Pest-control and roof-care crews work on farm sheds and halls roofed in corrugated sheet. Climbing out to look at a fixing or treat a wasp nest is the most dangerous part of the job. They need a radio-controlled tracked roof crawler that one person sets down at the eaves. It sends back a live picture and sprays a liquid at the spot the operator picks. It works in rain, on wet and gritty sheet, and must not roll away when its battery dies. The crews do their own repairs with hand tools, and wearing parts must be replaceable in their store.

The liquid is handed out in vented 0.4 L gravity-feed spray cups with an M16 × 1.5 neck. The crawler must take these upright.

The maker is a small special-machinery firm. It has ordinary machining, fabrication and assembly, and outside suppliers for castings, mouldings, printed parts, rubber, springs, coatings and electronics.

| Need | Target or limit |
|---|---|
| Yearly volume | 20 |
| Roof | sheet of 146 mm pitch, and of 177 mm pitch × 51 mm depth; slope up to 25° |
| Size, spray head level and ahead, hoses included | 550 × 350 × 330 mm (length × width × height) |
| Mass with full cup | 5.5 kg at most |
| Speed on the level | 0.3 m/s at least |
| Running time | 45 min at an average of 45 W |
| Spray | 0.5 L/min at least |
| Aim with the tracks at rest | 80° to each side, 25° up, 15° down |
| Radio signal lost | tracks and spray stop within 1 s |
| Power off | stays put on the slope |
| Weather | rain from above, at any heading on the slope |

---

**What the roof asks for**

At the 5.5 kg limit, a 25° slope pulls with 5.5 × 9.81 × sin 25° = 23 N. The tracks need a friction coefficient of tan 25° = 0.47, perhaps on wet sheet. That calls for a soft tread.

The harder case is standing on the sheet itself. Along the corrugations, a crest can rise between the tracks. Across them, the flat run of track may rest on a single crest.

**Hull height and track spacing**

I put a narrow hull between two 50 mm tracks, with 200 mm between axles. A hull above the tracks would clear any crest, but it would lift battery and motors too.

The hull's floor lies 41.7 mm above the treads' soles. On 177 × 51 sheet, taken as a sine wave, the tread's outer edge is 129.5 mm from the crest under the hull. There it rests about 28 mm below that crest, which leaves about 13 mm before the foam squeezes. With the crest 20 mm off the middle the hull tilts, and about 11 mm is left. Sheet of 146 mm pitch leaves more.

**A track without a mould**

Forty tracks a year do not justify a moulded rubber track. I use a bought T10 timing belt, 680 mm long, with a guide rib, and bond 18 mm of closed-cell neoprene foam to its back. The foam's seam slants over 120 mm, so no hard joint crosses the tread. The printed PA12 wheels are open between the teeth to let grit fall through. A milled HDPE shoe carries the lower run between them.

A fixed idler would be simpler, but a stone between belt and wheel would then load the axles directly. The idler therefore rides in a printed fork, pushed forward by a spring of 9.7 N/mm that is set 8.5 mm short: 82 N, rising to 107 N at 2.5 mm recoil. The idler turns freely, so both runs leave it with 82 / 2 = 41 N. Driving forwards, the slack upper run keeps that. In reverse the slack run loses the motor's pull: 1.5 / 0.0446 = 34 N at rated torque, which leaves 7 N. The peak of 2.2 N m pulls 49 N and slackens it, so the controller's current limit in reverse must keep the torque under 41 × 0.0446 = 1.8 N m; reversing hard then has to be tested for jumped teeth.

**Climbing, turning and holding**

With a crest right under the wheel the lever is 63.7 mm. Climbing then needs 23 × 0.0637 / 2 = 0.73 N m a side. Each worm gearmotor is rated at 1.5 N m, so half is left for turning. A spur gearmotor would waste less power but needs a brake to hold on the slope. The worm should hold by itself.

At peak torque and full recoil the belt pulls on the drive wheel with up to 107 + 49 = 156 N. If the wheel hung on the gearbox shaft alone, this force at 30.5 mm would put 4.8 N m on the gearbox's bearings. A turned hub therefore carries a 608 bearing at its outer end, held by the outer plate.

**The cup, and the tail it weighs down**

On the deck, the cup would stand higher and every drip would fall on the hatch over the electronics. I hang it behind the hull on a 3 mm aluminium bracket, with the pump's wet head also outside the rear wall. The battery lies in the nose to balance it.

The price is a heavy tail. With 146 mm between crests and a 200 mm run, the crawler often stands on one crest, and with a full cup it dips backwards. A printed skid under the fittings then lands on the crest behind. On flat ground it stops the crawler from rearing past about 28°. I estimate landings of 80 to 190 N at 0.15 to 0.37 m/s. At about 60 mm from the wall, 190 N gives 11 N m. The same blow on the skid's far end, 104 mm out, would give 20 N m, so the wall has to be tested. Two rows of M4 fixings 37.5 mm apart take 11 N m as 290 N and 20 N m as 530 N, close to the hull's rim and floor; whether the thin wall bears that has to be worked out.

**Aiming**

Aiming by turning the whole crawler scrubs the tracks on a slope and gives no lift. A tilt joint up in the head would need a longer neck and put a servo out in the rain. Instead, a ball of 88 mm diameter carries the head and both pans and tilts in a socket of the cover, with the tilt servo inside it and the pan servo beneath.

The head group is about 0.25 kg at 80 mm, and the hose and jet add 0.05 kg at 147 mm. Their weight asks at most 0.20 + 0.07 = 0.27 N m of the tilt servo, which is rated at 0.5 N m; the rest is left for bending the hose. On the pan axis, a 6805 bearing keeps the hose's side pull off the servo's shaft. Stops stand at 95° of pan, and at 22° down and 32° up, so the nozzle cannot drop into a track.

**Keeping rain out of the hull**

The ball needs a gap of 1 mm, so rain gets in. I let it, and catch it in a printed well under the deck. Gutters lead it to spouts through the hull's floor. The turret's two leads leave through a standpipe and a squeezed rubber gland.

The hull is 1.5 mm 5052 sheet, laser-cut, folded and welded into a tub. Riveted seams would need sealant along their whole length. The flat deck closes the tub on 4 mm foam, squeezed to 2.5 mm by standoffs.

**Pump to nozzle**

A 12 V diaphragm pump with a 2.5 bar bypass feeds a hand tap, then a braided hose into the back of the head. At 1.7 bar, water leaves at √(2 × 170,000 / 1000) = 18 m/s. Through a 0.7 mm² slit, with a discharge factor near 0.8, that is 0.6 L/min. An anti-drip valve sits behind the brass tip.

**Power and leads**

An 11.1 V, 4 Ah pack holds 44 Wh. One switch cuts every drive. The camera and tilt leads pass the pan bearing in two slack waves, 108 mm long where the far stop needs 95. That spares a slip ring. The radios sit under the plastic cover, since the metal hull would screen the receiver.

A crawler stranded by a flat pack would send someone out on the roof. The controller therefore reads the pack's voltage, and when it is low is to stop the spray and swing the head 10° and back, twice, away from the nearer pan stop. It is to repeat this every 10 s; so far the model has only the voltage divider, and no program for the warning. The operator sees it in the live picture, and the board needs no part that writes into the video.

**Making twenty a year**

Plates, deck and bracket are laser-cut, and folded where needed, with bend reliefs. Hubs, spindle and axles are turned, and the screw holes of hubs and spindle are drilled afterwards. Cover, ball, head, fork and wheels have shapes that would need moulds or long milling, so they are printed in PA12, with metal inserts or through screws at their joints. Gaskets are cut from sheet foam.

**Assembly and service**

The tub is welded first. Shoes, motors, wheels and forks follow, then tracks, outer plates, battery, board and pump. The turret is built up with the deck and cover and lowered as one unit. Held 100 mm up, the deck still leaves every lead slack enough to unplug.

To change a track, the crew takes off the outer plate, lets off the spring and draws the fork back 22 mm. Two screws release the skid.

**Check against the brief**

- Roof sheet: hull clearance is about 11 mm on paper in the worst place, with the foam unsqueezed; that its squeeze stays below this, and the skid's ride over crests, to be tested.
- Slope of 25°: torque met for the slope itself, 0.73 of 1.5 N m a side; climbing out of a valley over the next crest, grip on wet sheet, and turning on the slope, to be tested.
- Size: met, about 472 × 300 × 292 mm over hose and axle ends, of 550 × 350 × 330 mm allowed.
- Mass: met by estimate. The budget is 3.7 kg dry, but with every fastener I expect 4.2 kg, so 4.6 kg full, of 5.5 kg.
- Speed: calculated, about 0.35 m/s against 0.3 m/s at the pack's nominal 11.1 V (0.37 m/s at 80 rpm on 12 V), less the tracks' drag, which has to be measured; missed below about 9.6 V at best, when the pack is nearly flat. The controller's low-voltage warning is there to bring the crawler back in time to be recharged; a discharge test has to set its voltage, above those 9.6 V.
- Running time: calculated, 44.4 / 45 = 0.99 h from a full pack, and still 0.79 h if only 80 % of it is used; that the low-voltage warning leaves the full 45 min, to be shown by the discharge test.
- Cup and spray: the neck fits; 0.6 L/min calculated, to be tested.
- Aim: travel met, 90° to each side, 30° up, 20° down, against 80°, 25° and 15°; the servos' strength against the hose at both ends of travel, to be tested.
- Signal loss within 1 s: to be tested with the controller.
- Holding without power: to be tested on the worm gears.
- Rain: to be tested with water at every heading.
- Volume of 20: met; no piece I make needs a mould.
- Repairs: track and skid come off with hand tools as drawn; changing a track, with 3 mm of belt to spare, to be tried.
- Live picture, and setting down by one person: to be tried at a roof.

Still open are the tail-heavy stance with a full cup, until the rear wall is shown to bear it, a skid that wears, whose life the crews have yet to report, and a belt that slackens at peak torque in reverse, until the controller limits it.

There is no edge sensing: the operator has only the camera to see the roof's edge, and 4.6 kg falling from the eaves can kill. The crawler's manual must therefore have the ground fenced off below every edge it can reach, as far out as it could fly after a slide, and let nobody up to the eaves until it stands still. That stops no fall: an eye for a safety line isn't in the model yet, and the buyer has still to say whether crews can anchor one.

design.py (build123d, millimetres) builds the pieces and their assembly, and ends with product, the parts list, where each made piece names the folder of its shop programs. Its other words: bodies: what moves as one, the first standing still; joins: how the copies of a body hold; joints: a tree, each at 0 in the pose drawn; couples: gears, screws, belts and cables; rolls: how it runs on the floor; springs: their two ends; cables: drawn only; order: each copy with the way it comes from, and how far; show: about six seconds of the product at work; along: threaded on before the wire is fixed; carries: the load of its use; yearly: how many are made in a year; spec: the ratings, loads, sizes and flows of such a product; drives: what moves each axis; tools: tool points with their payload. Part 1 of 4:

FILE: design.py
"""Tracked roof crawler with a pan and tilt spray turret. x forward, y to the left, z up."""

import functools
import math
from bisect import bisect
from itertools import accumulate

from build123d import *


# ---------------------------------------------------------------- standard sizes
CLEAR = {2: 2.4, 3: 3.4, 4: 4.5, 5: 5.5, 8: 8.4}  # clearance holes
PITCH = {2: 0.4, 3: 0.5, 4: 0.7, 5: 0.8, 8: 1.25}
BUTTON_HEAD = {3: (5.7, 1.65, 2), 4: (7.6, 2.2, 2.5)}  # ISO 7380: across, high, key
CAP_HEAD = {2: (3.8, 2, 1.5), 3: (5.5, 3, 2.5)}  # ISO 4762
CLINCH = {4: (7.9, 2, 5.4)}  # across, high, hole
B608, B6805, B695 = (8, 22, 7, 12.5), (25, 37, 7, 28.8), (5, 13, 4, 7.6)  # bore, outside, width, inner ring
G18_D, G18_PITCH, G18_ANGLE = 9.728, 0.907, 55  # pipe thread G1/8, ISO 228
INSERT_L, INSERT_HOLE_L = 6, 7
TAPPING_D, TAPPING_L, TAPPING_PILOT = 2.9, 9.5, 2.3
LEAD_IN = 0.5
LEAD_D, COAX_D, LEAD_BEND_R = 2, 1.8, 6.5  # signal leads; RG178; their bends
PRINT_GAP, SPLIT_GAP, BOND_GAP = 0.5, 0.3, 0.3  # play in a printed piece: at large, between screwed halves, and round a bonded ring
SEAT_PRESS, SHAFT_PRESS, SEAT_SLIDE = 0.01, 0.005, 0.02  # bearing rings: interference in M7 and on k5, play in H7
WALL = 2.5  # printed shells
FOAM_T, FOAM_GAP = 2, 1.4  # the gaskets of cover and well, free and squeezed
RIGHT, LEFT = -1, 1
SIDES = (RIGHT, LEFT)

# ---------------------------------------------------------------- tracks (x and z from the axle line)
WHEELBASE = 200
DRIVE_X, IDLER_X = -WHEELBASE / 2, WHEELBASE / 2
TEETH, BELT_PITCH, BELT_W, BELT_BACK = 28, 10, 32, 2  # self-tracking timing belt T10-680-32
BELT_TOOTH, BELT_RIB = (5.3, 3.5, 2.5), (13, 8.5, 6.5)  # T10 tooth and K13 guide rib: root, tip, height
WHEEL_GAP, WHEEL_GROOVE = (6.2, 4.1, 2.7), (13.8, 8.6, 7.5)  # for T10 and K13: mouth, floor, depth
WHEEL_R, WHEEL_RIM_R = 43.65, 39
WHEEL_CORE_R, WHEEL_CORE_W = 33.5, (12, 18)  # the ring under the groove, at its foot and under the teeth
WHEEL_WINDOW_D, WHEEL_WINDOW_R, WHEEL_WINDOWS = 8, 28, 12
TREAD_T, TREAD_W = 18, 50
TREAD_SCARF = 120  # the length over which its seam slants across it
TREAD_R = WHEEL_R + BELT_BACK
AXLE_Z = TREAD_R + TREAD_T

PLATE_T, PLATE_L, PLATE_H, PLATE_END_R = 1.5, 276, 86, 41
PLATE_FLANGE = 7.5  # stiffens the plate, 3 clear of the belt
HULL_HALF = 78
INNER_Y = HULL_HALF + PLATE_T  # the plates' faces toward the track
OUTER_Y = INNER_Y + TREAD_W
TRACK_Y, PLATE_FACE_Y = (INNER_Y + OUTER_Y) / 2, OUTER_Y + PLATE_T
SPACER_SCREWS = [(-44, 0), (0, -24)]  # in the outer plate
SPACER_D, SPACER_COLLAR_D, SPACER_THREAD_L = 10, 12, 12
SPACER_OFFSET, OFFSET_COLLAR_D = 5, 18  # the second spacer lies lower than its outer screw, so that its inner one passes under the hull
SPACER_AT = [SPACER_SCREWS[0], (SPACER_SCREWS[1][0], SPACER_SCREWS[1][1] - SPACER_OFFSET)]
SHOE_X, SHOE_W, SHOE_SOLE_Z, SHOE_TOE, SHOE_BOSS_R, SHOE_POST_W, SHOE_BORE, SHOE_NOSE_X = (-58, 47), 30, -41, 9, 9, 12, 10.2, -29  # it ends short of the drawn-back idler
SHOE_FILLET = 5.5
SHOE_GROOVE, SHOE_MOUTH = (12, 4.5), (19, 14)  # for the belt's rib: wide and deep; its flared ends, wide and long
SPACER_COLLAR_L = (TREAD_W - SHOE_W) / 2 - 0.2
HOLDER_PCD = 26
HOLDER_D, HOLDER_L, HOLDER_THREAD_L, BEARING_SHOULDER_D = 34, 16, 7.5, 18
HOLDER_HOLE, HOLDER_FLOAT = 4, 0.5  # the holder finds its place on the bearing before its screws are tightened

# The idler rides in a fork that a spring pushes forward with 82 N. It gives way by RECOIL to a stone of 7 mm: too little slack for the belt to jump a tooth.
# With the fork drawn right back, the 680 belt needs 677 to pass with its rib over the rims of both wheels, and 657 once it lies in one.
LOCK_BACK = 22
RECOIL, DRAW_BACK, KEYHOLE = 2.5, 22, 10  # the fork's travel: at work; for a change of belt; forward, to come off its inner pin
SLIDE_L, SLIDE_W, SLIDE_T, SLIDE_BRIDGE, SLIDE_PLAY, SLIDE_FILLET = 64, 24, 7.6, 10, 0.4, 4
PIN_D, PIN_L, PIN_HEAD, INNER_PIN_BACK = 6, 7.7, (10, 2), 38
SPRING_WIRE, SPRING_D, SPRING_COILS, SPRING_FREE, SPRING_L = 1.6, 10, 10, 36.5, 28  # 9.7 N/mm
ROD_D, ROD_L, ROD_NUT, ROD_WASHER = 5, 80, (8, 2.5), (10, 5.3, 1)  # M5 with ISO 4035 nuts and an ISO 7089 washer; its end enters the drawn-back idler's groove
ROD_X, SPRING_X = SPACER_AT[0][0] + SPACER_D / 2, IDLER_X - SLIDE_L - SPRING_L
AXLE_D, AXLE_OUT = 8, 19
AXLE_JOURNAL_D, AXLE_THREAD_L = 7.98, 16  # the bearings slide on, over the crests of the M8 thread
AXLE_FLANGE, AXLE_FLOAT = (15, 2), 0.6  # the nut clamps rings and sleeves only, and its washer stands clear of the plate
AXLE_SLOT = (1.5, 2)  # a screwdriver holds the axle while its nut is turned
AXLE_Y = INNER_Y + SLIDE_PLAY
AXLE_L = PLATE_FACE_Y + AXLE_OUT - AXLE_Y
DOME_WASHER_D, DOME_WASHER_H, DOME_WASHER_TOP, DOME_WASHER_RIM = 32, 5, 16, 1
NUT_AF, NUT_H, NUT_COLLAR = 13, 6.8, (12.2, 10.4, 9.2)  # ISO 7040 M8; its collar: foot, top, height over all

HUB_PILOT_D, HUB_FLANGE_D, HUB_FLANGE_T, HUB_PCD, WEB_T = 28, 46, 5, 38, 5
WEB_Y = TRACK_Y - 3  # the wheel's web lies here on its hub
HUB_BOSS_D, HUB_BOSS_L, HUB_BORE_L, HUB_SHOULDER_D, SET_SCREW_AT = 20, 13, 19, 11, 6
DRIVE_HUB_Y = WEB_Y - HUB_FLANGE_T - HUB_BOSS_L
SLEEVE_D, SLEEVE_BORE = 12, 8.2  # one sleeve lies between the bearings, and one carries the axle in fork and plate
SLEEVE_L = (PLATE_FACE_Y + AXLE_FLOAT - TRACK_Y - B608[2]) * 2 / 3
IDLER_HUB_L = SLEEVE_L + 2 * B608[2]
IDLER_HUB_Y = TRACK_Y - IDLER_HUB_L / 2
AXLE_SHOULDER = IDLER_HUB_Y - AXLE_Y

GEARBOX_X, GEARBOX_W, GEARBOX_T, GEARBOX_R = (-16, 42), 40, 35, 4  # worm gearmotor 5840
MOTOR_D, MOTOR_L, MOTOR_OFFSET, MOTOR_BOSS = 31, 64, 4.5, (14, 1.5)
MOTOR_HOLES = [(x, y) for x in (-10, 30) for y in (-14, 14)]
SHAFT_D, SHAFT_L, SHAFT_FLAT, SHAFT_FLAT_L, SHAFT_HOLE = 8, 28, 3, 15, 10
PAD_T, SEAL_D, SEAL_T = 4, 16, 5  # shaft seal 8 x 16 x 5
PAD_SPIGOT, PAD_RECESS, PAD_HOLE = (20, 4), (14.1, 2), 20.2  # the pad centres on the gearbox's boss, and in the plate
GEARBOX_Y = HULL_HALF - PAD_T

# ---------------------------------------------------------------- hull (z from the axle line)
SHEET_T, HULL_REAR_X, HULL_NOSE_X, NOSE_Z, DECK_Z = 1.5, -119, 120, (-15, 18), 36
HULL_BOTTOM, FLOOR_END_X, FLOOR_SEAM_X = -22, 108, 98  # clears the crests of 177 x 51 sheet
DECK_GASKET_T, DECK_GAP, DECK_BAND = 4, 2.5, 14  # free, squeezed down to the standoffs, and wide
HULL_TOP, FLOOR_TOP, DECK_TOP = DECK_Z - DECK_GAP, HULL_BOTTOM + SHEET_T, DECK_Z + SHEET_T
DECK_X, DECK_W, DECK_R = (-96, 101), 150, 5
DECK_SCREWS = [*((x, s * 50) for x in (DECK_X[0] + DECK_BAND / 2, DECK_X[1] - DECK_BAND / 2) for s in SIDES),
               *((x, s * (DECK_W - DECK_BAND) / 2) for x in (-28, 34) for s in SIDES)]
NOSE_FACET = HULL_TOP - NOSE_Z[1]
FACET_X, FACET_Z = HULL_NOSE_X - NOSE_FACET / 2, NOSE_Z[1] + NOSE_FACET / 2
LAMP_Y, LAMP_D, PANEL_D = 47, 15, 12
SWITCH_Y, SWITCH_D = -26, 6
AERIAL_AT, SMA_D, SMA_HOLE, SOCKET_AT = (-110, 6), 6.35, 6.5, (-107, 28)
AERIAL_H, AERIAL_STEM_D, AERIAL_CAP_D, AERIAL_CAP_H = 78, 7, 30, 13
SOCKET_D, SOCKET_H = 17, 30
PANEL_NUT_AF, PANEL_NUT_H, SMA_NUT_AF, SMA_NUT_H = 14, 2.5, 8, 1.6

BOARD_X, BOARD_L, BOARD_W, BOARD_T, BOARD_R, BOARD_HOLE_D, BOARD_STANDOFF = -26, 100, 72, 1.6, 3, 3.2, 6
BOARD_HOLES = [(x * (BOARD_L / 2 - 4), y * (BOARD_W / 2 - 4)) for x in (-1, 1) for y in (-1, 1)]
BOARD_Z = HULL_BOTTOM + BOARD_STANDOFF
STANDOFF_D = 4.2  # clinch standoff M3
SERIES = {"XT30": (5, 5.2, 19, 15), "JST VH": (3.96, 8.5, 16.5, 10), "JST XH": (2.5, 5.7, 9.8, 3), "JST PH": (2, 4.5, 8, 2)}  # pitch, depth, height when plugged, amperes
PLUGS = {  # place on the board, turn, series, poles. Only plugs that are wired alike fit each other's sockets
    "Battery plug": (8, 6.5, -90, "XT30", 2), "Switch plug": (7, -7, -90, "JST VH", 2), "Charge plug": (-41, -17, 0, "JST VH", 3),
    "Right motor plug": (0, -29, 0, "JST VH", 6), "Left motor plug": (0, 18.5, 0, "JST VH", 6),
    "Pan plug": (33, -31, 0, "JST XH", 3), "Tilt plug": (33, -24, 0, "JST XH", 3), "Pump plug": (-36, -30, 0, "JST XH", 2),
    "Lamp plug": (-38, 32, 0, "JST PH", 2), "Receiver plug": (-9.5, 1, 0, "JST PH", 3), "Camera plug": (-41.5, 23, 0, "JST PH", 4), "Video plug": (-42.5, 15, 0, "JST PH", 5)}
XT30_PITCH, PIN_HOLES = SERIES["XT30"][0], {"XT30": 2.7, "JST VH": 1.7}
BATTERY, BATTERY_X, BATTERY_STANDOFF, BATTERY_POST_Y = (47, 96, 25), 81, 20, 55
CLAMP_EAR_T, CLAMP_EAR_W, CLAMP_WALL, BATTERY_GAP = 3, 10, 2, 0.8
BATTERY_PAD_T, BATTERY_PAD_GAP = 3, 2  # free and squeezed
RADIO, RADIO_X, RADIO_Y, RADIO_H = (35, 21), -49, 13, (11, 8)  # receiver and video transmitter
GROMMET_X, GROMMET_HOLE, GROMMET_D, GROMMET_LIP = -20, 11, 14, 1.2  # each holds one lead
SLACK_X, SLACK_R = (-70, -38), 8  # where the leads of the turret lie in loops
SERVICE_X, SERVICE_Y, SERVICE_Z = -78, 54, 28  # the radios' leads lie in loops out to here
DECK_JACK_AT, SMA_PLUG_Z, SMA_PLUG_L = (-40, 30), 14, 12  # the coax parts under the deck at an angle plug: its lead's height and end

# ---------------------------------------------------------------- turret (from the dome's centre)
PAN_X, DOME_UP = 38, 48
PAN_RANGE, TILT_RANGE = 90, (-20, 30)
TILT_STOPS, TILT_LUG_X, TILT_LUG, YOKE_NOSE = (-22, 32), 33, 6, (37, 8)  # one lug of the dome lands on the yoke's nose with the nozzle 7 over a track, the other on its rear post
PAN_STOP, LUG_ANGLE, LUG_R, STOP_R, STOP_FOOT = 95, 30, (23, 27), 27, -21  # the yoke's lug and the well's stop
DOME_R, DOME_TOP, SOCKET_GAP = 44, 36, 1
DOME_SKIRT, SKIRT_LOWEST = -14, -28.5  # it is arched at the rear, to pass over the standpipe at full tilt
DECK_UNDER = DECK_Z - DOME_UP
COVER_ROWS = [(-96, -24, 24, 0, 8, 2.5, 0), (-76, -33, 33, 0, 18, 2.5, 0), (-52, -41, 41, 0, 25, 2.6, 0), (-10, -49, 49, 0, 26, 2.8, 0),
              (38, -52, 52, 0, 26, 3, 0), (56, -51, 51, 0, 26, 3, 0), (99, -50, 50, 0, 26, 3, 0)]  # x from the hull's middle, z from the rim
COVER_ENDS = dict(start=(8, "dome"), end=(40, "dome"))
COVER_VENT_D, COVER_VENT_Z = 5, 9
COVER_SEAM_X, COVER_SEAM = -20, (0.8, 0.5)  # wide, deep
COVER_BOSS_D, COVER_TAIL_SCREW = 8, (-75, 0)
WELL_SCREWS = [(x * 35, y * 38) for x in (-1, 1) for y in (-1, 1)]
COVER_SCREWS = [*((PAN_X + x, y) for x, y in WELL_SCREWS), COVER_TAIL_SCREW]
GASKET_W = 4
WELL_R, WELL_WALL, WELL_FLOOR, WELL_EAR_T, WELL_EAR_R = 45.5, 2.5, -34, 5, 5.5
TOWER_R, TOWER_TOP, TOWER_BORE, HORN_HOLE = 22, -16, 33, 23
WAIST_R, WAIST_BORE, WAIST_TOP, WAIST_CONE = 16, 27, -27, 3.5  # a lead that draws tight slides down the cone into the waist
BOWL_R, BOWL_WALL, BOWL_TOP, BOWL_FOOT = 40, 1.5, -18, (23, 2)
SPOUT_D, SPOUT_BORE, SPOUT_END = 7, 4, HULL_BOTTOM - DOME_UP - 2.5  # it ends under the hull's floor
DRAINS_AT = [(PAN_X, s * 43) for s in SIDES]
GUTTER_R, GUTTER_WALL, GUTTER_X, GUTTER_FOOT = 40.5, 1.5, (-24, 16), -47  # a gutter leads to each spout, and still falls on a roof of 30 degrees
MOUTH_R = 44.5  # the opening in the deck, the well's rim and both their gaskets
STANDPIPE_D, STANDPIPE_BORE, STANDPIPE_Z, STANDPIPE_LEDGE, STANDPIPE_MOUTH = 16, 11.7, (-39, -29.5), 1.5, 6.5  # the plugs pass it before the gland is pressed in
GLAND_D, GLAND_L, GLAND_SPAN = 13, 7, 5  # the standpipe squeezes it 10 % onto its two leads
GLAND_Z = STANDPIPE_Z[1] - STANDPIPE_LEDGE
LOOP_LOW, LOOP_HIGH, LOOP_START, LOOP_STEP, LOOM_R = (25, -27.5), (32, -17.5), 42, 30, 24  # the leads lie in two waves: radius and z of trough and crest, degrees; their standpipe
BOWL_GATE, BOWL_WEEP = (24, 8), (4, 5)  # the bowl drains on both sides of the standpipe, and ahead, left and right: wide, high
CLIP_AT, CLIP_HOLE, CLIP_MOUTH = (28, 10), 2.2, 1.5  # where the yoke holds them
SERVO_X, SERVO_W, SERVO_FLANGE_X, SERVO_FLANGE_Z, SERVO_CASE_Z = (-30, 10), 20, (-37, 17), (-18, -15.5), (-34.5, -8.5)  # low-profile standard servo, from its horn's face
SERVO_HOLES = [(x, y) for x in (-34, 14) for y in (-5, 5)]
HORN_D, HORN_T, HORN_PCD = 20, 3, 14
SERVO_POST = 8
PAN_HORN_Z, TILT_HORN_Y = -29, 22.5
YOKE_R, YOKE_Z, YOKE_FRONT, YOKE_SCREW_Z, YOKE_PILOT_L = 38, (-14.5, -10.5), 31, -12, 3
SPINDLE_FLANGE_D, SPINDLE_BORE, SPINDLE_POCKET = 28, 8, (20.1, 1)  # the pocket centres it on the horn
CHEEK_Y, CHEEK_W = (-30, -22.5), 20
PIVOT_SHOULDER, PIVOT_BOSS_D, PIVOT_BORE = 8, 19, 10.5
PIVOT_Y = CHEEK_Y[0] - PIVOT_SHOULDER  # under the pivot screw's head
HORN_BOSS_D, HORN_POCKET, HORN_SCREW_GRIP = 26, 2, 3
TONGUE, TONGUE_WAY, TONGUE_SCREW = (38, 20, 16), 16, (14, 45)
COUNTERBORE_D = 6.2

HEAD_Z, HEAD_R, HEAD_X, HEAD_TAIL, HEAD_NOSE = 74, 30.5, (-28, 39), 26, 9
NECK_R, NECK_BLEND = 25.3, 4
NECK_DRAIN = (4, 2)  # wide, high
LANCE_Z, BROW_D, BROW_X, BROW_RECESS_D = 80, 30, (44, 51), 21
JAW_X, JAW_L, JAW_SPAN, JAW_T, JAW_GAP = 30, 10, 22, 9, 1  # two screws draw the halves' jaws onto the lance's flats
HEAD_BOSS_D, HEAD_SEAM, HEAD_SCREW_SEAT, NECK_SCREW_SEAT = 9, 0.1, 6, 14
HEAD_SCREWS = [(-16, 96, HEAD_SEAM / 2), *((JAW_X, LANCE_Z + s * JAW_SPAN / 2, JAW_GAP / 2) for s in SIDES)]  # x, z, the bosses' faces
HOSE_D, HOSE_HOLE, HOSE_SLOPE = 12, 13.5, 15
HOSE_SWING_X, HOSE_SWING = -16, (0, 28)  # the hose rises in a slot in the tail as the head tilts up, and so clears the aerial
LANCE_X, LANCE_D, LANCE_BORE = (-4, 80), 10, 6
LANCE_FLATS, LANCE_FLATS_L, LANCE_FLATS_R = 8.5, 10.4, 3
BARB_D, BARB_ROOT, BARB_STEP, BARBS = 9, 8, 6, 3  # for hose of 8 mm bore
PIPE_L = 7  # engaged length of the G1/8 threads
PORT_SEAL, PORT_L = (8.5, 5.5, 1.25), 8  # each thread is screwed down on a flat seal on its port's floor, and no shoulder stops it
ROOT_D, ROOT_X = 18, (42, 61)
ROOT_NECK_D, ROOT_NECK_X, ROOT_BORE = 14, (44, 48), 10.1
VALVE_X, VALVE_D, VALVE_NOSE_D, VALVE_NOSE_L = (73, 107), 18, 14, 6
TIP_D, TIP_L, TIP_GAP = 12, 15, 1
TIP_BORE, TIP_THROAT, TIP_THROAT_L, TIP_FLATS, TIP_FLATS_L, TIP_RELIEF = 4, 2, 4, 10, 6, (8.4, 2)
TIP_SKIN, SLIT_DEPTH, SLIT_ANGLE = 0.8, 1.45, 60  # flat fan: a V slit cuts into the throat's blind cone and opens 0.7 mm2
TIP_X, TIP_SHANK = VALVE_X[1] + TIP_GAP, PIPE_L + TIP_GAP
COLLAR_X, COLLAR_T, COLLAR_GAP = (11, 41), 2.6, 0.4
COLLAR_RIBS, COLLAR_RIB_D, COLLAR_RIB_H = [(24, 14, 38), (-11, 20, 38)], 6, 1.2  # on each cheek: degrees above the axis, from x to x
COLLAR_LOBE_ANGLE, COLLAR_LOBE_D, COLLAR_LOBE_L = 48, 30, 4  # its rear edge swells beside the bracket
COLLAR_SCREW_X = 18
BRACKET_X, BRACKET_W, BRACKET_TOP, GUSSET_T, GUSSET_R = (13, 17), 38, 146, 2.5, 45
CAMERA, CAMERA_L, CAMERA_Z, CAMERA_HOLES, LENS_D, LENS_L = 32, 18, 129, 28, 20, 21
BEZEL, BEZEL_T, BEZEL_HOLE, LENS_THREAD_D = 34, 3, 16, 12
BEZEL_SLOT, BEZEL_SLOT_Y = (16, 3), 12.5
CAMERA_LEAD_X, COLLAR_SLOT_GAP = 22, 1  # the collar's slot clears the standing plug by this
CONNECTOR, CONNECTOR_NOSE, CONNECTOR_FLANGE = (6, 13), (4, 4), (8.5, 1.5)  # across and long
CONNECTOR_Z = CAMERA_Z - CAMERA / 2
PLUG_SEAT_D, PLUG_SEAT_T, PLUG_SEAT_Z = 13, 2, CONNECTOR_Z - CONNECTOR[1]  # the head's halves close round the flange, and hold the plug upright for the camera

# ---------------------------------------------------------------- liquid circuit (z from the axle line)
TANK_X = -167
CUP_OUTSIDE = [(14, 36), (25, 41), (31, 49), (35, 66), (38, 100), (39, 137)]  # radius, z
CUP_WALL, CUP_RIM_Z, CUP_RIM_D, CUP_RIM_PITCH = 1.2, 147, 76, 2
NECK_D, NECK_PITCH, NECK_BORE, NECK_TOP = 16, 1.5, 10, 35
NECK_CORE, NECK_NOSE = NECK_D - NECK_PITCH, (14, 2.5)  # the tapping size, and the neck's plain end
BAND_D, BAND_Z = 81, (137, 152)
LID_D, LID_TOP, LID_FLANGE_T, LID_FLUTES = 70, 170, 2, 5
SHELF_Z, SHELF_T, SHELF_BEND_R, SHELF_W, SHELF_LEG_TOP, SHELF_R = 12, 3, 4, 88, 31, 4
SHELF_END_X, SHELF_STEP_X = -223, -195  # behind the step it is as narrow as the skid, and clears the tap's handle
SHELF_SCREWS = [(-30, 24.5), (30, 24.5)]  # y, z
# The bracket's leg is folded up and a foot on each side of it down, so that they load the thin rear wall only beside rim and floor.
SHELF_LEG_W, SHELF_RELIEF, SHELF_FOOT_W, SHELF_FOOT_Z, SHELF_FLARE_X = 76, 3, 22, -19, (-160, -140)
SHELF_FOOT_Y = (SHELF_LEG_W + SHELF_FOOT_W) / 2 + SHELF_RELIEF
STUD_D, STUD_L, STUD_Z, STUD_CLEAR, STUD_NUT = 4, 10, -13, 4.8, (7, 3.2)  # M4 clinch studs, whose flush heads clear the gearboxes, with ISO 4032 nuts
SHELF_STUDS = [(s * SHELF_FOOT_Y, STUD_Z) for s in SIDES]
SHELF_WINDOW_X, SHELF_WINDOW_W, SHELF_WINDOW_TOP = -136, 32, 19  # round the pump
SEAT_D, SEAT_H, SEAT_RIM = 60, 28, 2
SEAT_FOOT_D, SEAT_FOOT_H, SEAT_FLOOR, SEAT_THREAD, SEAT_PCD, SEAT_SCREW_L = 40, 12, 8, (10.5, 22), 30, 9
STRAINER_D, STRAINER_T, STRAINER_SQUEEZE = 14, 2, 0.3
PORT_Z, PORT_SPAN, SHORT_HOSE, SHORT_BORE, FITTING_BORE = -1, 18, 9, 6, 4
PUMP_Y, PUMP_Z, PUMP_HEAD_D, PUMP_HEAD_L, PUMP_MOTOR_D, PUMP_MOTOR_L, PUMP_EARS, PUMP_EAR_T = -PORT_SPAN / 2, PORT_Z, 32, 15, 28, 40, 44, 3
PUMP_FLANGE_D, PUMP_HOLE, PUMP_GASKET_T, PUMP_GAP = 36, 28.5, DECK_GASKET_T, DECK_GAP  # foam and standoffs are those of the deck
BYPASS_D, BYPASS_L, BYPASS_DOWN = 9, 7, 9  # the cap of the pump's relief valve
PUMP_FACE_X = HULL_REAR_X - PUMP_HEAD_L
SHORT_BARB_L, ELBOW_R = 10, 7
ELBOW_NUT, ELBOW_SPARE = (14, 3), 1.5  # the tap is clamped by a nut, once its elbow has seated
TAP_X, TAP_Y, TAP_Z, TAP_D, TAP_ANGLE, TAP_SHUT = -209, -PORT_SPAN, 33, 26, 30, 90
TAP_UNION_D, TAP_UNION_X, TAP_NUT_D = 14, (14, 19), 17
TAP_PLUG_D, TAP_HALF, TAP_BARB, WING_L, WING_H, WING_Y = 18, 13, (19, 31), 48, 12, (-27, -17)
CLAMP_W, CLAMP_T = 5, 0.6  # ear clamps

# With a full tank the tail dips as the drive wheels enter a valley. A plastic skid round the fittings then lands on the crest, slides over it, and stops the crawler rearing.
SKID_X, SKID_W, SKID_SOLE_Z, SKID_T, SKID_HEEL_R, SKID_EDGE_R = (SHELF_END_X, -152), 42, -11.5, 4, 10, 2
SKID_SHOULDER_X, SKID_EAR_X, SKID_EAR_W, SKID_EARS, SKID_DRAIN_D = -170, -186, 12, 52, 6
SKID_SCREWS = [(SKID_EAR_X, PUMP_Y + s * SKID_EARS / 2) for s in SIDES]

MIN_Z = (Align.CENTER, Align.CENTER, Align.MIN)
MAX_Z = (Align.CENTER, Align.CENTER, Align.MAX)


# ================================================================ helpers
def half_section(points):
    """The half section of a round piece about z from (radius, z) corners; a third number is a chamfer."""
    with BuildSketch(Plane.XZ) as sketch:
        Polygon(*[p[:2] for p in points], align=None)
        for r, z, size in (p for p in points if len(p) > 2):
            chamfer(sketch.vertices().sort_by_distance((r, z, 0))[0], size)
    return sketch.sketch


def block(x, y, z):
    """A block between limits."""
    return Solid.make_box(x[1] - x[0], y[1] - y[0], z[1] - z[0], Plane((x[0], y[0], z[0])))


def rod(d, start, end):
    """A round bar from point to point."""
    way = Vector(end) - Vector(start)
    return Solid.make_cylinder(d / 2, way.length, Plane(start, z_dir=way))


def sector(r, z, angle, middle):
    """Part of a ring about z, between two radii and two heights."""
    section = Face(Wire.make_polygon([(r[0], 0, z[0]), (r[1], 0, z[0]), (r[1], 0, z[1]), (r[0], 0, z[1])]))
    return Solid.revolve(section, angle, Axis.Z).rotate(Axis.Z, middle - angle / 2)


def tapped(d, depth, at, way):
    """A blind tapped hole: the thread, and the tap drill three pitches deeper."""
    core, drilled = (d - PITCH[d]) / 2, depth + 3 * PITCH[d]
    corners = [(0, 0), (d / 2, 0), (d / 2, depth), (core, depth), (core, drilled), (0, drilled + 0.6 * core)]
    return Plane(at, z_dir=way) * Solid.revolve(Face(Wire.make_polygon([(r, 0, z) for r, z in corners])), 360, Axis.Z)


def circle_of(pcd, count, start=0):
    return [(pcd / 2 * math.cos(a), pcd / 2 * math.sin(a)) for k in range(count) for a in [math.radians(start + 360 * k / count)]]


HOLDER_HOLES, HUB_HOLES, HORN_HOLES, SEAT_HOLES = circle_of(HOLDER_PCD, 4), circle_of(HUB_PCD, 4, 45), circle_of(HORN_PCD, 4), circle_of(SEAT_PCD, 3, 60)
CAMERA_CORNERS = [(x * CAMERA_HOLES / 2, y * CAMERA_HOLES / 2) for x in (-1, 1) for y in (-1, 1)]


def folded(corners, t, r):
    """The section of a sheet of thickness t, bent at the inner radius r. It lies left of its outer corners."""
    ways = [(Vector(b) - Vector(a)).normalized() for a, b in zip(corners, corners[1:])]
    left = [Vector(-w.Y, w.X) for w in ways]
    inner = [Vector(c) + (a + b) * (t / (1 + a.dot(b))) for c, a, b in zip(corners, left[:1] + left, left + left[-1:])]
    turns = [a.cross(b).Z > 0 for a, b in zip(ways, ways[1:])]
    with BuildSketch() as sketch:
        Polygon(*corners, *inner[::-1], align=None)
        for outer, other, inward in zip(corners[1:], inner[1:], turns):
            fillet(sketch.vertices().sort_by_distance(Vector(outer))[0], r + t if inward else r)
            fillet(sketch.vertices().sort_by_distance(other)[0], r if inward else r + t)
    return sketch.sketch


def channel(web, span, width, depth, t):
    """A web on z = 0 with both long edges folded up between the two x of span."""
    edge = folded([(width / 2 - 3 * t, 0), (width / 2, 0), (width / 2, depth)], t, t)
    with BuildPart() as part:
        extrude(web, t, dir=(0, 0, 1))
        flange = extrude(Plane.YZ.offset(span[0]) * edge, span[1] - span[0], dir=(1, 0, 0))
        mirror(flange, Plane.XZ)
    return part.part


def relieved(outline, span, width, t):
    """A channel's web: the outline less the bend zones, with a round-ended relief at each end of each fold."""
    with BuildSketch() as sketch:
        add(outline)
        with Locations(*[((span[0] + span[1]) / 2, s * width / 2) for s in SIDES]):
            Rectangle(span[1] - span[0], 4 * t, mode=Mode.SUBTRACT)
        with Locations(*[(x, s * width / 2) for x in (span[0] - t / 2, span[1] + t / 2) for s in SIDES]):
            SlotCenterToCenter(5 * t, t, rotation=90, mode=Mode.SUBTRACT)
    return sketch.sketch


def row_section(x, y0, y1, z0, z1, n, mid, slope, side):
    """The outline across X at x: y0 to y1 wide at height mid, z0 to z1 high. n: 2 an ellipse, 3 full, 6 nearly square; (above, below) if they differ. Both halves lean in from mid by slope, the draft."""
    y, half, edges = (y0 + y1) / 2, (y1 - y0) / 2, []
    for high, power in zip((z1 - mid, z0 - mid), n if isinstance(n, tuple) else (n, n)):
        if abs(high) < 1e-6:
            edges.append(Edge.make_line((x, y1, mid), (x, y0, mid)))
            continue
        lean = min(slope * abs(high), 0.6 * half)
        turns = [k * math.pi / 400 for k in range(401)]
        rise = [abs(math.sin(t)) ** (2 / power) if 0 < k < 400 else 0 for k, t in enumerate(turns)]
        fine = [Vector(x, y + (half - lean * r) * math.copysign(abs(math.cos(t)) ** (2 / power), math.cos(t)), mid + high * r) for t, r in zip(turns, rise)]
        run = [0, *accumulate((b - a).length for a, b in zip(fine, fine[1:]))]
        spots = [(bisect(run, s := run[-1] * k / 12) - 1, s) for k in range(1, 12)]
        points = [fine[0], *(fine[i] + (fine[i + 1] - fine[i]) * ((s - run[i]) / (run[i + 1] - run[i])) for i, s in spots), fine[-1]]
        ways = [Vector(0, -lean, way * high).normalized() * (run[-1] / 12) for way in (1, -1)]
        edges.append(Edge.make_spline(points, ways, parameters=list(range(13)), scale=False))
    return Wire([edges[side < 0], Edge.make_line((x, y0, mid), (x, y1, mid))] if side else edges)


def rounded(s, depth, how):
    """Rows that close the end s over depth: a "dome", a barrel about "y" or "z" (which narrows at its tip, for draft), or "flat" with an edge of that radius."""
    x, y0, y1, z0, z1, n, mid = s
    y, out = (y0 + y1) / 2, []
    for f in (0.12, 0.2, 0.3, 0.4, 0.5, 0.6, 0.7, 0.8, 0.87, 0.93):  # from here the end blends into the next row
        fy, fz = {"dome": (f, f), "y": (1, f), "z": (f, 1 - (1 - f) ** 4 * 1.3), "flat": (1, 1)}[how]
        edge = abs(depth) * (1 - f) * (how == "flat")
        out.append((x + depth * (1 - math.sqrt(1 - f * f)), y + (y0 - y) * fy + edge, y + (y1 - y) * fy - edge, mid + (z0 - mid) * fz + edge, mid + (z1 - mid) * fz - edge, n, mid))
    return out


def even(rows):
    """Rows at even steps, on curves that pass through the given ones and never overshoot them: a loft through uneven sections bulges."""
    flat = [(*r[:5], *(r[5] if isinstance(r[5], tuple) else (r[5], r[5])), r[6]) for r in rows]
    steps = [math.hypot(b[0] - a[0], max(abs(v - u) for u, v in zip(a[1:5], b[1:5]))) for a, b in zip(flat, flat[1:])]
    rates = [[(v - u) / h for u, v in zip(a, b)] for a, b, h in zip(flat, flat[1:], steps)]
    slopes = [rates[0], *([2 * p * q / (p + q) if p * q > 0 else 0 for p, q in zip(a, b)] for a, b in zip(rates, rates[1:])), rates[-1]]
    out, count = [], round(sum(steps) / 5)
    for i in range(count):
        s, k = i * sum(steps) / (count - 1), 0
        while k < len(steps) - 1 and s > steps[k]:
            s, k = s - steps[k], k + 1
        t, h = s / steps[k], steps[k]
        r = [(1 + 2 * t) * (1 - t) ** 2 * a + t * (1 - t) ** 2 * h * p + t * t * (3 - 2 * t) * b + t * t * (t - 1) * h * q for a, b, p, q in zip(flat[k], flat[k + 1], slopes[k], slopes[k + 1])]
        out.append((*r[:5], (r[5], r[6]), r[7]))
    return out


def laid(rows, wall, start, end, past):
    rows = [(*r[:5], r[5] if len(r) > 5 else 2.5, r[6] if len(r) > 6 else (r[3] + r[4]) / 2) for r in rows]
    if wall:
        slope = lambda k, i: (rows[min(k + 1, len(rows) - 1)][i] - rows[max(k - 1, 0)][i]) / (rows[min(k + 1, len(rows) - 1)][0] - rows[max(k - 1, 0)][0])
        rows = [(r[0], *(r[i] + wall * math.hypot(1, slope(k, i)) * (1 if i % 2 else -1) for i in range(1, 5)), *r[5:]) for k, r in enumerate(rows)]
    for way, how in ((1, start), (-1, end)):
        first, rest = (rows[0], rows[1:]) if way > 0 else (rows[-1], rows[-2::-1])
        first = (first[0] + way * (wall if how else -past * bool(wall)), *first[1:])
        rows = ((rounded(first, way * max(how[0] - wall, 1), how[1]) if how else [first]) + rest)[::way]
    return even(rows)


def body(rows, wall=0.0, start=None, end=None, side=0, past=1.0, draft=1.5, at=Plane.XY):
    """A smooth solid along X through rows (x, y0, y1, z0, z1, n, mid); n and mid may be left off; mid = z0 (a flat bottom) is for solid bodies with square or dome ends only.
    start, end: (depth, "dome", "y", "z" or "flat") closes that end inside the first or last x, round or with an edge radius, and the next row lies further in than depth; None cuts it square and leaves it open.
    With wall: the room inside, which runs past an open end. side: 1 or -1 gives only what lies above or below mid; a room then reaches 1 past it, so that a half shell is the one less the other. at: where X, Y and Z lie."""
    rows = [(*r[:6], r[6] - side * bool(wall)) for r in laid(rows, wall, start, end, past)]
    near = [(rows[max(k - 1, 0)], rows[min(k + 1, len(rows) - 1)]) for k in range(len(rows))]
    steep = [min(math.hypot(1, max(abs(b[1] - a[1]), abs(b[2] - a[2])) / (b[0] - a[0])), 4) for a, b in near]
    return Solid.make_loft([at * row_section(*r, math.tan(math.radians(draft)) * s, side) for r, s in zip(rows, steep)])


# ================================================================ track units
def plate_web(outer):
    """The flat middle of a side plate; its y is up."""
    with BuildSketch() as blank:
        SlotOverall(PLATE_L, 2 * PLATE_END_R)
    with BuildSketch() as web:
        add(relieved(blank.sketch, (DRIVE_X, IDLER_X), PLATE_H, PLATE_T))
        if outer:
            with Locations(*SPACER_SCREWS):
                Circle(CLEAR[4] / 2, mode=Mode.SUBTRACT)
            with Locations((IDLER_X, 0)):
                SlotCenterToCenter(2 * RECOIL, SLEEVE_D + SLIDE_PLAY, mode=Mode.SUBTRACT)
            with Locations(*[(DRIVE_X + x, y) for x, y in HOLDER_HOLES]):
                Circle(HOLDER_HOLE / 2, mode=Mode.SUBTRACT)
        else:
            with Locations((DRIVE_X, 0)):
                Circle(PAD_HOLE / 2, mode=Mode.SUBTRACT)
            with Locations(*SPACER_AT, *[(DRIVE_X + x, y) for x, y in MOTOR_HOLES]):
                Circle(CLEAR[4] / 2, mode=Mode.SUBTRACT)
        with Locations((IDLER_X - (LOCK_BACK if outer else INNER_PIN_BACK), 0)):
            Circle(CLEAR[3] / 2, mode=Mode.SUBTRACT)
    return web.sketch


def side_plate(outer, mirrored):
    with BuildPart() as plate:
        add(channel(plate_web(outer), (DRIVE_X, IDLER_X), PLATE_H, PLATE_FLANGE, PLATE_T))
        if mirrored:
            mirror(about=Plane.XZ, mode=Mode.REPLACE)
    return plate.part


def make_outer_plate_left():
    return side_plate(outer=True, mirrored=False)


def make_outer_plate_right():
    return side_plate(outer=True, mirrored=True)


def make_inner_plate_right():
    return side_plate(outer=False, mirrored=False)


def make_inner_plate_left():
    return side_plate(outer=False, mirrored=True)


def make_tread():
    """Neoprene foam, closed by a long scarf and bonded to the belt on a round drum, so that it has no set and runs evenly."""
    with BuildPart() as tread:
        with BuildSketch():
            SlotCenterToCenter(WHEELBASE, 2 * AXLE_Z)
            SlotCenterToCenter(WHEELBASE, 2 * TREAD_R, mode=Mode.SUBTRACT)
        extrude(amount=TREAD_W / 2, both=True)
    return tread.part


def tooth(size):
    """A tooth, or the guide rib's section, that points to -x from the wheel's rim."""
    root, tip, height = size
    with BuildSketch() as sketch:
        Polygon((0.3, -root / 2), (0.3, root / 2), (0, root / 2), (-height, tip / 2), (-height, -tip / 2), (0, -root / 2), align=None)
    return sketch.sketch


def make_wheel():
    """Drive wheel and idler alike; z points out from the middle of the track. The groove guides the belt, and grit falls through between the teeth."""
    bore, web, (foot, top) = (HUB_PILOT_D + SPLIT_GAP) / 2, WEB_Y - TRACK_Y, (w / 2 for w in WHEEL_CORE_W)
    with BuildPart() as wheel:
        revolve(half_section([
            (bore, web, LEAD_IN), (WHEEL_CORE_R, web), (WHEEL_CORE_R, -foot), (WHEEL_RIM_R, -top), (WHEEL_RIM_R, -BELT_W / 2), (WHEEL_R, -BELT_W / 2, LEAD_IN),
            (WHEEL_R, BELT_W / 2, LEAD_IN), (WHEEL_RIM_R, BELT_W / 2), (WHEEL_RIM_R, top), (WHEEL_CORE_R, foot), (WHEEL_CORE_R, web + WEB_T), (bore, web + WEB_T)]), Axis.Z)
        revolve(Plane.XZ * Pos(WHEEL_R, 0) * tooth(WHEEL_GROOVE), Axis.Z, mode=Mode.SUBTRACT)
        with BuildSketch():
            with PolarLocations(WHEEL_R, TEETH):
                add(tooth(WHEEL_GAP))
                Rectangle(WHEEL_R - WHEEL_RIM_R + LEAD_IN, WHEEL_GAP[1], align=(Align.MAX, Align.CENTER))
        extrude(amount=BELT_W / 2, both=True, mode=Mode.SUBTRACT)
        with Locations(*HUB_HOLES):
            Hole(CLEAR[4] / 2)
        with PolarLocations(WHEEL_WINDOW_R, WHEEL_WINDOWS, 180 / WHEEL_WINDOWS):
            Hole(WHEEL_WINDOW_D / 2)
    return wheel.part


def make_drive_hub():
    flange, web = HUB_BOSS_L, HUB_BOSS_L + HUB_FLANGE_T
    stub, journal = OUTER_Y - HOLDER_L - DRIVE_HUB_Y, (B608[0] + SHAFT_PRESS) / 2
    with BuildPart() as hub:
        revolve(half_section([
            (SHAFT_D / 2, 0, LEAD_IN), (HUB_BOSS_D / 2, 0, LEAD_IN), (HUB_BOSS_D / 2, flange), (HUB_FLANGE_D / 2, flange, LEAD_IN), (HUB_FLANGE_D / 2, web, LEAD_IN),
            (HUB_PILOT_D / 2, web), (HUB_PILOT_D / 2, web + WEB_T, LEAD_IN), (HUB_SHOULDER_D / 2, web + WEB_T), (HUB_SHOULDER_D / 2, stub),
            (journal, stub), (journal, stub + B608[2], LEAD_IN), (0, stub + B608[2]),
            (0, HUB_BORE_L + 3.3), (SHAFT_D / 2 - 0.1, HUB_BORE_L + 1), (SHAFT_D / 2 - 0.1, HUB_BORE_L), (SHAFT_D / 2, HUB_BORE_L)]), Axis.Z)
        with Locations(*HUB_HOLES):
            Hole(4 / 2)  # M4
        add(rod(4, (0, 0, SET_SCREW_AT), (HUB_BOSS_D, 0, SET_SCREW_AT)), mode=Mode.SUBTRACT)  # M4 set screw
    return hub.part


def make_idler_hub():
    web, seat = WEB_Y - IDLER_HUB_Y, (B608[1] - SEAT_PRESS) / 2
    with BuildPart() as hub:
        revolve(half_section([
            (seat, 0, LEAD_IN), (HUB_PILOT_D / 2, 0, LEAD_IN), (HUB_PILOT_D / 2, web - HUB_FLANGE_T), (HUB_FLANGE_D / 2, web - HUB_FLANGE_T, LEAD_IN),
            (HUB_FLANGE_D / 2, web, LEAD_IN), (HUB_PILOT_D / 2, web), (HUB_PILOT_D / 2, IDLER_HUB_L, LEAD_IN), (seat, IDLER_HUB_L, LEAD_IN),
            (seat, IDLER_HUB_L - B608[2]), (BEARING_SHOULDER_D / 2, IDLER_HUB_L - B608[2]), (BEARING_SHOULDER_D / 2, B608[2]), (seat, B608[2])]), Axis.Z)
        with Locations(*HUB_HOLES):
            Hole(4 / 2)  # M4
    return hub.part


def make_bearing_holder():
    """Slides over the outer ring of the bearing on the drive hub."""
    seat, floor = (B608[1] + SEAT_SLIDE) / 2, B608[2] + HOLDER_FLOAT
    with BuildPart() as holder:
        revolve(half_section([(seat, 0, LEAD_IN), (HOLDER_D / 2, 0, LEAD_IN), (HOLDER_D / 2, HOLDER_L, LEAD_IN), (BEARING_SHOULDER_D / 2, HOLDER_L),
                              (BEARING_SHOULDER_D / 2, floor), (seat, floor)]), Axis.Z)
        add([tapped(3, HOLDER_THREAD_L, (x, y, HOLDER_L), (0, 0, -1)) for x, y in HOLDER_HOLES], mode=Mode.SUBTRACT)
    return holder.part


def make_idler_axle():
    with BuildPart() as axle:
        (flange, thick), journal = AXLE_FLANGE, AXLE_JOURNAL_D / 2
        revolve(half_section([(0, 0), (flange / 2, 0, 0.3), (flange / 2, thick), (SLEEVE_D / 2, thick), (SLEEVE_D / 2, AXLE_SHOULDER, 0.3), (journal, AXLE_SHOULDER),
                              (journal, AXLE_L, 1), (0, AXLE_L)]), Axis.Z)  # M8 at the far end
        with Locations((0, 0, AXLE_L)):
            Box(AXLE_D, AXLE_SLOT[0], AXLE_SLOT[1], align=MAX_Z, mode=Mode.SUBTRACT)
    return axle.part


def make_bearing_sleeve():
    with BuildPart() as sleeve:
        revolve(half_section([(SLEEVE_BORE / 2, 0), (SLEEVE_D / 2, 0, 0.3), (SLEEVE_D / 2, SLEEVE_L, 0.3), (SLEEVE_BORE / 2, SLEEVE_L)]), Axis.Z)
    return sleeve.part


def make_dome_washer():
    bore, rim, top = CLEAR[8] / 2, (DOME_WASHER_D / 2, DOME_WASHER_RIM), (DOME_WASHER_TOP / 2, DOME_WASHER_H)
    with BuildPart() as washer:
        with BuildSketch(Plane.XZ):
            with BuildLine():
                Polyline(top, (bore, DOME_WASHER_H), (bore, 0), (rim[0], 0), rim)
                RadiusArc(rim, top, -DOME_WASHER_D / 2)
            make_face()
        revolve(axis=Axis.Z)
    return washer.part


def make_tension_slide():
    """A fork that keeps the idler's axle square; z points out from the middle of the track."""
    half, head = TREAD_W / 2 - SLIDE_PLAY, PIN_HEAD[0] + SLIDE_PLAY
    keyhole, drawn, neck = (-INNER_PIN_BACK - KEYHOLE, 0), (DRAW_BACK - INNER_PIN_BACK, 0), PIN_L - PIN_HEAD[1] - 1.5 * SLIDE_PLAY
    middle = ((keyhole[0] + drawn[0]) / 2, 0)
    with BuildPart() as slide:
        with BuildSketch():
            Rectangle(SLIDE_L, SLIDE_W, align=(Align.MAX, Align.CENTER))
            Circle(SLIDE_W / 2)
        extrude(amount=half, both=True)
        chamfer(slide.faces().filter_by(Plane.XY).edges(), LEAD_IN)
        with BuildSketch(Plane.XZ):
            with Locations((SLIDE_BRIDGE - SLIDE_L, 0)):
                RectangleRounded(2 * SLIDE_L, 2 * (half - SLIDE_T), SLIDE_FILLET, align=(Align.MIN, Align.CENTER))
        extrude(amount=SLIDE_W, both=True, mode=Mode.SUBTRACT)
        Hole((SLEEVE_D + SPLIT_GAP) / 2)
        add([rod(AXLE_FLANGE[0] + PRINT_GAP, (0, 0, -half), (0, 0, AXLE_FLANGE[1] - half)), rod(CLEAR[5], (-SLIDE_L, 0, 0), (0, 0, 0))], mode=Mode.SUBTRACT)
        with BuildSketch(Plane.XY.offset(half)):  # the outer pin's head runs here, and ends the travel
            with Locations((-LOCK_BACK, 0)):
                SlotCenterToCenter(2 * RECOIL - SLIDE_PLAY, head)
        extrude(amount=-half, mode=Mode.SUBTRACT)
        with BuildSketch(Plane.XY.offset(-half)):  # a keyhole slot: the inner pin's head holds the fork to the hull
            SlotCenterPoint(middle, keyhole, PIN_D + SLIDE_PLAY)
            with Locations(keyhole):
                Circle(head / 2)
        extrude(amount=neck, mode=Mode.SUBTRACT)
        with BuildSketch(Plane.XY.offset(neck - half)):
            SlotCenterPoint(middle, keyhole, head)
        extrude(amount=half - neck, mode=Mode.SUBTRACT)
    return slide.part

def make_guide_pin():
    """z = 0 lies on the plate; M3 right through."""
    head, neck = PIN_HEAD[0] / 2, PIN_L - PIN_HEAD[1]
    with BuildPart() as pin:
        revolve(half_section([(3 / 2, 0), (PIN_D / 2, 0), (PIN_D / 2, neck), (head, neck), (head, PIN_L, 0.3), (3 / 2, PIN_L)]), Axis.Z)
    return pin.part


def make_track_spring():
    return make_ring(SPRING_D, SPRING_D - 2 * SPRING_WIRE, SPRING_L)


def spacer_body(collar_d, offset):
    """Its collar is at z = 0, and that end's screw lies off the axis by offset."""
    with BuildPart() as spacer:
        revolve(half_section([(0, 0), (collar_d / 2, 0, LEAD_IN), (collar_d / 2, SPACER_COLLAR_L), (SPACER_D / 2, SPACER_COLLAR_L), (SPACER_D / 2, TREAD_W, LEAD_IN), (0, TREAD_W)]), Axis.Z)
        add([tapped(4, SPACER_THREAD_L, (offset, 0, 0), (0, 0, 1)), tapped(4, SPACER_THREAD_L, (0, 0, TREAD_W), (0, 0, -1))], mode=Mode.SUBTRACT)
    return spacer.part


def make_spacer():
    return spacer_body(SPACER_COLLAR_D, 0)


def make_offset_spacer():
    return spacer_body(OFFSET_COLLAR_D, SPACER_OFFSET)


def shoe_outline():
    (post_x, post_z), (hump_x, hump_z), toe, post = *SPACER_AT, SHOE_SOLE_Z + SHOE_TOE, SHOE_POST_W / 2
    top, under, peak = post_z + SHOE_BOSS_R, post_z - post, (hump_x, hump_z + SHOE_BOSS_R + 1)
    with BuildSketch() as sketch:
        Polygon((SHOE_X[0], SHOE_SOLE_Z), (SHOE_X[1], SHOE_SOLE_Z), (SHOE_X[1], toe), (-post_x - post, toe), peak, (post_x + post, toe), (post_x + post, under - post),
                (SHOE_NOSE_X, under), (SHOE_NOSE_X, post_z + post), (post_x, top), (post_x - post, post_z), (post_x - post, toe), (SHOE_X[0], toe), align=None)
        with Locations((post_x, post_z)):
            Circle(SHOE_BOSS_R)
        for z, r in ((SHOE_SOLE_Z, 4), (toe, 2)):
            fillet([v for v in sketch.vertices() if round(v.X) in SHOE_X and abs(v.Y - z) < 0.01], r)
        fillet([v for v in sketch.vertices() if abs(abs(v.X - post_x) - post) < 0.01], SHOE_FILLET)
        fillet([sketch.vertices().sort_by_distance((*at, 0))[0] for at in (peak, (-post_x - post, toe))], 2 * SHOE_BOSS_R)
    return sketch.sketch


def shoe_groove(past=0):
    """The groove in the sole, seen from below, and drawn on past both ends."""
    narrow, (mouth, flare) = SHOE_GROOVE[0] / 2, SHOE_MOUTH
    wide = mouth / 2 + past * (mouth / 2 - narrow) / flare
    wall = [(SHOE_X[0] - past, wide), (SHOE_X[0] + flare, narrow), (SHOE_X[1] - flare, narrow), (SHOE_X[1] + past, wide)]
    with BuildSketch() as sketch:
        Polygon(*[(x, -y) for x, y in wall], *wall[::-1], align=None)
    return sketch.sketch


def make_shoe():
    """Carries the lower run and guides its rib; the spring's rod passes its nose and bears on the spacer."""
    with BuildPart() as shoe:
        extrude(shoe_outline(), SHOE_W / 2, both=True)
        extrude(Plane.XZ.offset(-SHOE_SOLE_Z) * shoe_groove(), SHOE_GROOVE[1], dir=(0, 1, 0), mode=Mode.SUBTRACT)
        with Locations(*SPACER_AT):
            Hole(SHOE_BORE / 2)
        add(rod(ROD_D, (SHOE_NOSE_X, 0, 0), (*SPACER_AT[0], 0)), mode=Mode.SUBTRACT)  # M5
    return shoe.part


def gearbox_outline():
    with BuildSketch() as sketch:
        with Locations((sum(GEARBOX_X) / 2, 0)):
            RectangleRounded(GEARBOX_X[1] - GEARBOX_X[0], GEARBOX_W, GEARBOX_R)
    return sketch.sketch


def make_motor_pad():
    top = PAD_T + PAD_SPIGOT[1]
    with BuildPart() as pad:
        extrude(gearbox_outline(), PAD_T)
        Cylinder(PAD_SPIGOT[0] / 2, top, align=MIN_Z)
        revolve(half_section([(0, 0), (PAD_RECESS[0] / 2, 0), (PAD_RECESS[0] / 2, PAD_RECESS[1]), (SHAFT_HOLE / 2, PAD_RECESS[1]), (SHAFT_HOLE / 2, top - SEAL_T),
                              (SEAL_D / 2, top - SEAL_T), (SEAL_D / 2, top - 0.4), (SEAL_D / 2 + 0.4, top), (0, top)]), Axis.Z, mode=Mode.SUBTRACT)
        with Locations(*MOTOR_HOLES):
            Hole(CLEAR[4] / 2)
    return pad.part


# ================================================================ hull
# Tray, rim and inner plates are welded all round into one tub; the deck closes it on a gasket.
TRAY_CORNERS = [(HULL_REAR_X, HULL_TOP - SHEET_T), (HULL_REAR_X, HULL_BOTTOM), (FLOOR_SEAM_X, HULL_BOTTOM)]
RIM_CORNERS = [(FLOOR_SEAM_X, HULL_BOTTOM), (FLOOR_END_X, HULL_BOTTOM), *((HULL_NOSE_X, z) for z in NOSE_Z), (HULL_NOSE_X - NOSE_FACET, HULL_TOP), (HULL_REAR_X, HULL_TOP)]
STANDOFFS_AT = [*((BOARD_X + x, y) for x, y in BOARD_HOLES), *((BATTERY_X, s * BATTERY_POST_Y) for s in SIDES)]
PUMP_SCREWS = [(PUMP_Y + s * PUMP_EARS / 2, PUMP_Z) for s in SIDES]
TRAY_HOLES = [  # the face (counted along the corners), the place on its outside, the diameter
    (0, (HULL_REAR_X, PUMP_Y, PUMP_Z), PUMP_HOLE),
    *((0, (HULL_REAR_X, y, z), STANDOFF_D) for y, z in PUMP_SCREWS),
    *((0, (HULL_REAR_X, y, z), CLINCH[4][2]) for y, z in SHELF_SCREWS),
    *((0, (HULL_REAR_X, y, z), STUD_D) for y, z in SHELF_STUDS),
    *((1, (x, y, HULL_BOTTOM), STANDOFF_D) for x, y in STANDOFFS_AT),
    *((1, (x, y, HULL_BOTTOM), GROMMET_HOLE) for x, y in DRAINS_AT)]
RIM_HOLES = [
    (3, (FACET_X, LAMP_Y, FACET_Z), PANEL_D + 0.2), (3, (FACET_X, SWITCH_Y, FACET_Z), SWITCH_D + 0.2),
    (4, (*AERIAL_AT, HULL_TOP), SMA_HOLE), (4, (*SOCKET_AT, HULL_TOP), PANEL_D + 0.2),
    *((4, (x, y, HULL_TOP), STANDOFF_D) for x, y in DECK_SCREWS)]


def hull_sheet(corners, holes):
    """A folded strip as wide as the hull."""
    with BuildPart() as sheet:
        extrude(Plane.XZ * folded(corners, SHEET_T, SHEET_T), HULL_HALF, both=True)
        for face, at, d in holes:
            (x0, z0), (x1, z1) = corners[face:face + 2]
            inward = Vector(z0 - z1, 0, x1 - x0).normalized()
            add(rod(d, Vector(at) - inward, Vector(at) + inward * (SHEET_T + 0.5)), mode=Mode.SUBTRACT)
    return sheet.part


def deck_outline(inset=0):
    with BuildSketch() as sketch:
        with Locations((sum(DECK_X) / 2, 0)):
            RectangleRounded(DECK_X[1] - DECK_X[0] - 2 * inset, DECK_W - 2 * inset, DECK_R)
    return sketch.sketch


def make_tray():
    """Rear wall and floor."""
    return hull_sheet(TRAY_CORNERS, TRAY_HOLES)


def make_rim():
    """The nose, and the top round the deck's opening."""
    with BuildPart() as rim:
        add(hull_sheet(RIM_CORNERS, RIM_HOLES))
        extrude(Plane.XY.offset(HULL_TOP) * deck_outline(DECK_BAND), -SHEET_T, mode=Mode.SUBTRACT)
    return rim.part


def make_deck():
    with BuildPart() as deck:
        extrude(deck_outline(), SHEET_T)
        with Locations((PAN_X, 0)):
            Hole(MOUTH_R)
        with Locations(*COVER_SCREWS, *DECK_SCREWS):
            Hole(CLEAR[3] / 2)
        with Locations(*[(GROMMET_X, s * RADIO_Y) for s in SIDES]):
            Hole(GROMMET_HOLE / 2)
        with Locations(DECK_JACK_AT):
            Hole(SMA_HOLE / 2)
    return deck.part


def make_deck_gasket():
    with BuildPart() as gasket:
        extrude(deck_outline(), DECK_GASKET_T)
        extrude(deck_outline(DECK_BAND), DECK_GASKET_T, mode=Mode.SUBTRACT)
        with Locations(*DECK_SCREWS):
            Hole(CLEAR[4] / 2)
    return gasket.part


def pump_flange():
    with BuildSketch() as sketch:
        Circle(PUMP_FLANGE_D / 2)
        SlotCenterToCenter(PUMP_EARS, 9, rotation=90)
        with Locations(*[(0, s * PUMP_EARS / 2) for s in SIDES]):
            Circle(CLEAR[3] / 2, mode=Mode.SUBTRACT)
    return sketch.sketch


def make_pump_gasket():
    """Closed-cell foam, soft enough for the pump's two plastic ears; their screws are only run down until they land on the standoffs."""
    with BuildPart() as gasket:
        extrude(pump_flange(), PUMP_GASKET_T)
        Hole(PUMP_HOLE / 2)
        with Locations(*[(0, s * PUMP_EARS / 2) for s in SIDES]):
            Hole(CLEAR[4] / 2)
    return gasket.part


def make_battery_clamp():
    """A cage over the pack; z = 0 lies on the standoffs."""
    length, width, height = BATTERY
    roof = SHEET_T + height + BATTERY_PAD_GAP - BATTERY_STANDOFF
    with BuildPart() as clamp:
        with BuildSketch():
            RectangleRounded(length + 2 * (BATTERY_GAP + CLAMP_WALL), width + 2 * (BATTERY_GAP + CLAMP_WALL), CLAMP_WALL)
        extrude(amount=roof + WALL)
        with BuildSketch():
            SlotCenterToCenter(2 * BATTERY_POST_Y, CLAMP_EAR_W, rotation=90)
        extrude(amount=CLAMP_EAR_T)
        pocket = Box(length + 2 * BATTERY_GAP, width + 2 * BATTERY_GAP, roof, align=MIN_Z, mode=Mode.SUBTRACT)
        chamfer([e for e in clamp.edges().group_by(Axis.Z)[0] if pocket.distance_to(e.center()) < 0.01], LEAD_IN)
        with Locations(*[(0, s * BATTERY_POST_Y) for s in SIDES]):
            Hole(CLEAR[3] / 2)
        with Locations(*[(0, s * width / 3) for s in SIDES]):
            Hole(length / 4)
    return clamp.part


def make_battery_pad():
    with BuildPart() as pad:
        with BuildSketch():
            RectangleRounded(BATTERY[0] - 4, BATTERY[1] / 3, 3)
        extrude(amount=BATTERY_PAD_T)
    return pad.part


def make_controller_board():
    with BuildPart() as board:
        with BuildSketch():
            RectangleRounded(BOARD_L, BOARD_W, BOARD_R)
            with Locations(*BOARD_HOLES):
                Circle(BOARD_HOLE_D / 2, mode=Mode.SUBTRACT)
            for x, y, turn, series, poles in (plug for plug in PLUGS.values() if plug[3] in PIN_HOLES):
                with Locations(Location((x, y), turn)), GridLocations(SERIES[series][0], 0, poles, 1):
                    Circle(PIN_HOLES[series] / 2, mode=Mode.SUBTRACT)
        extrude(amount=BOARD_T)
    return board.part


# ================================================================ turret
@functools.cache
def cover_body(wall=0.0):
    return body(COVER_ROWS, wall, side=1, draft=0, **COVER_ENDS)


def cover_seam():
    """The section of the seam across the cover's back; it stops short of the rim."""
    across = Plane.YZ.offset(COVER_SEAM_X)
    floor = offset(across.to_local_coords(section(cover_body(), across)), -COVER_SEAM[1])
    with BuildSketch(across) as sketch:
        with Locations((0, 2 * COVER_SEAM[1])):
            Rectangle(DECK_W, DOME_R, align=(Align.CENTER, Align.MIN))
        add(floor, mode=Mode.SUBTRACT)
    return sketch.sketch
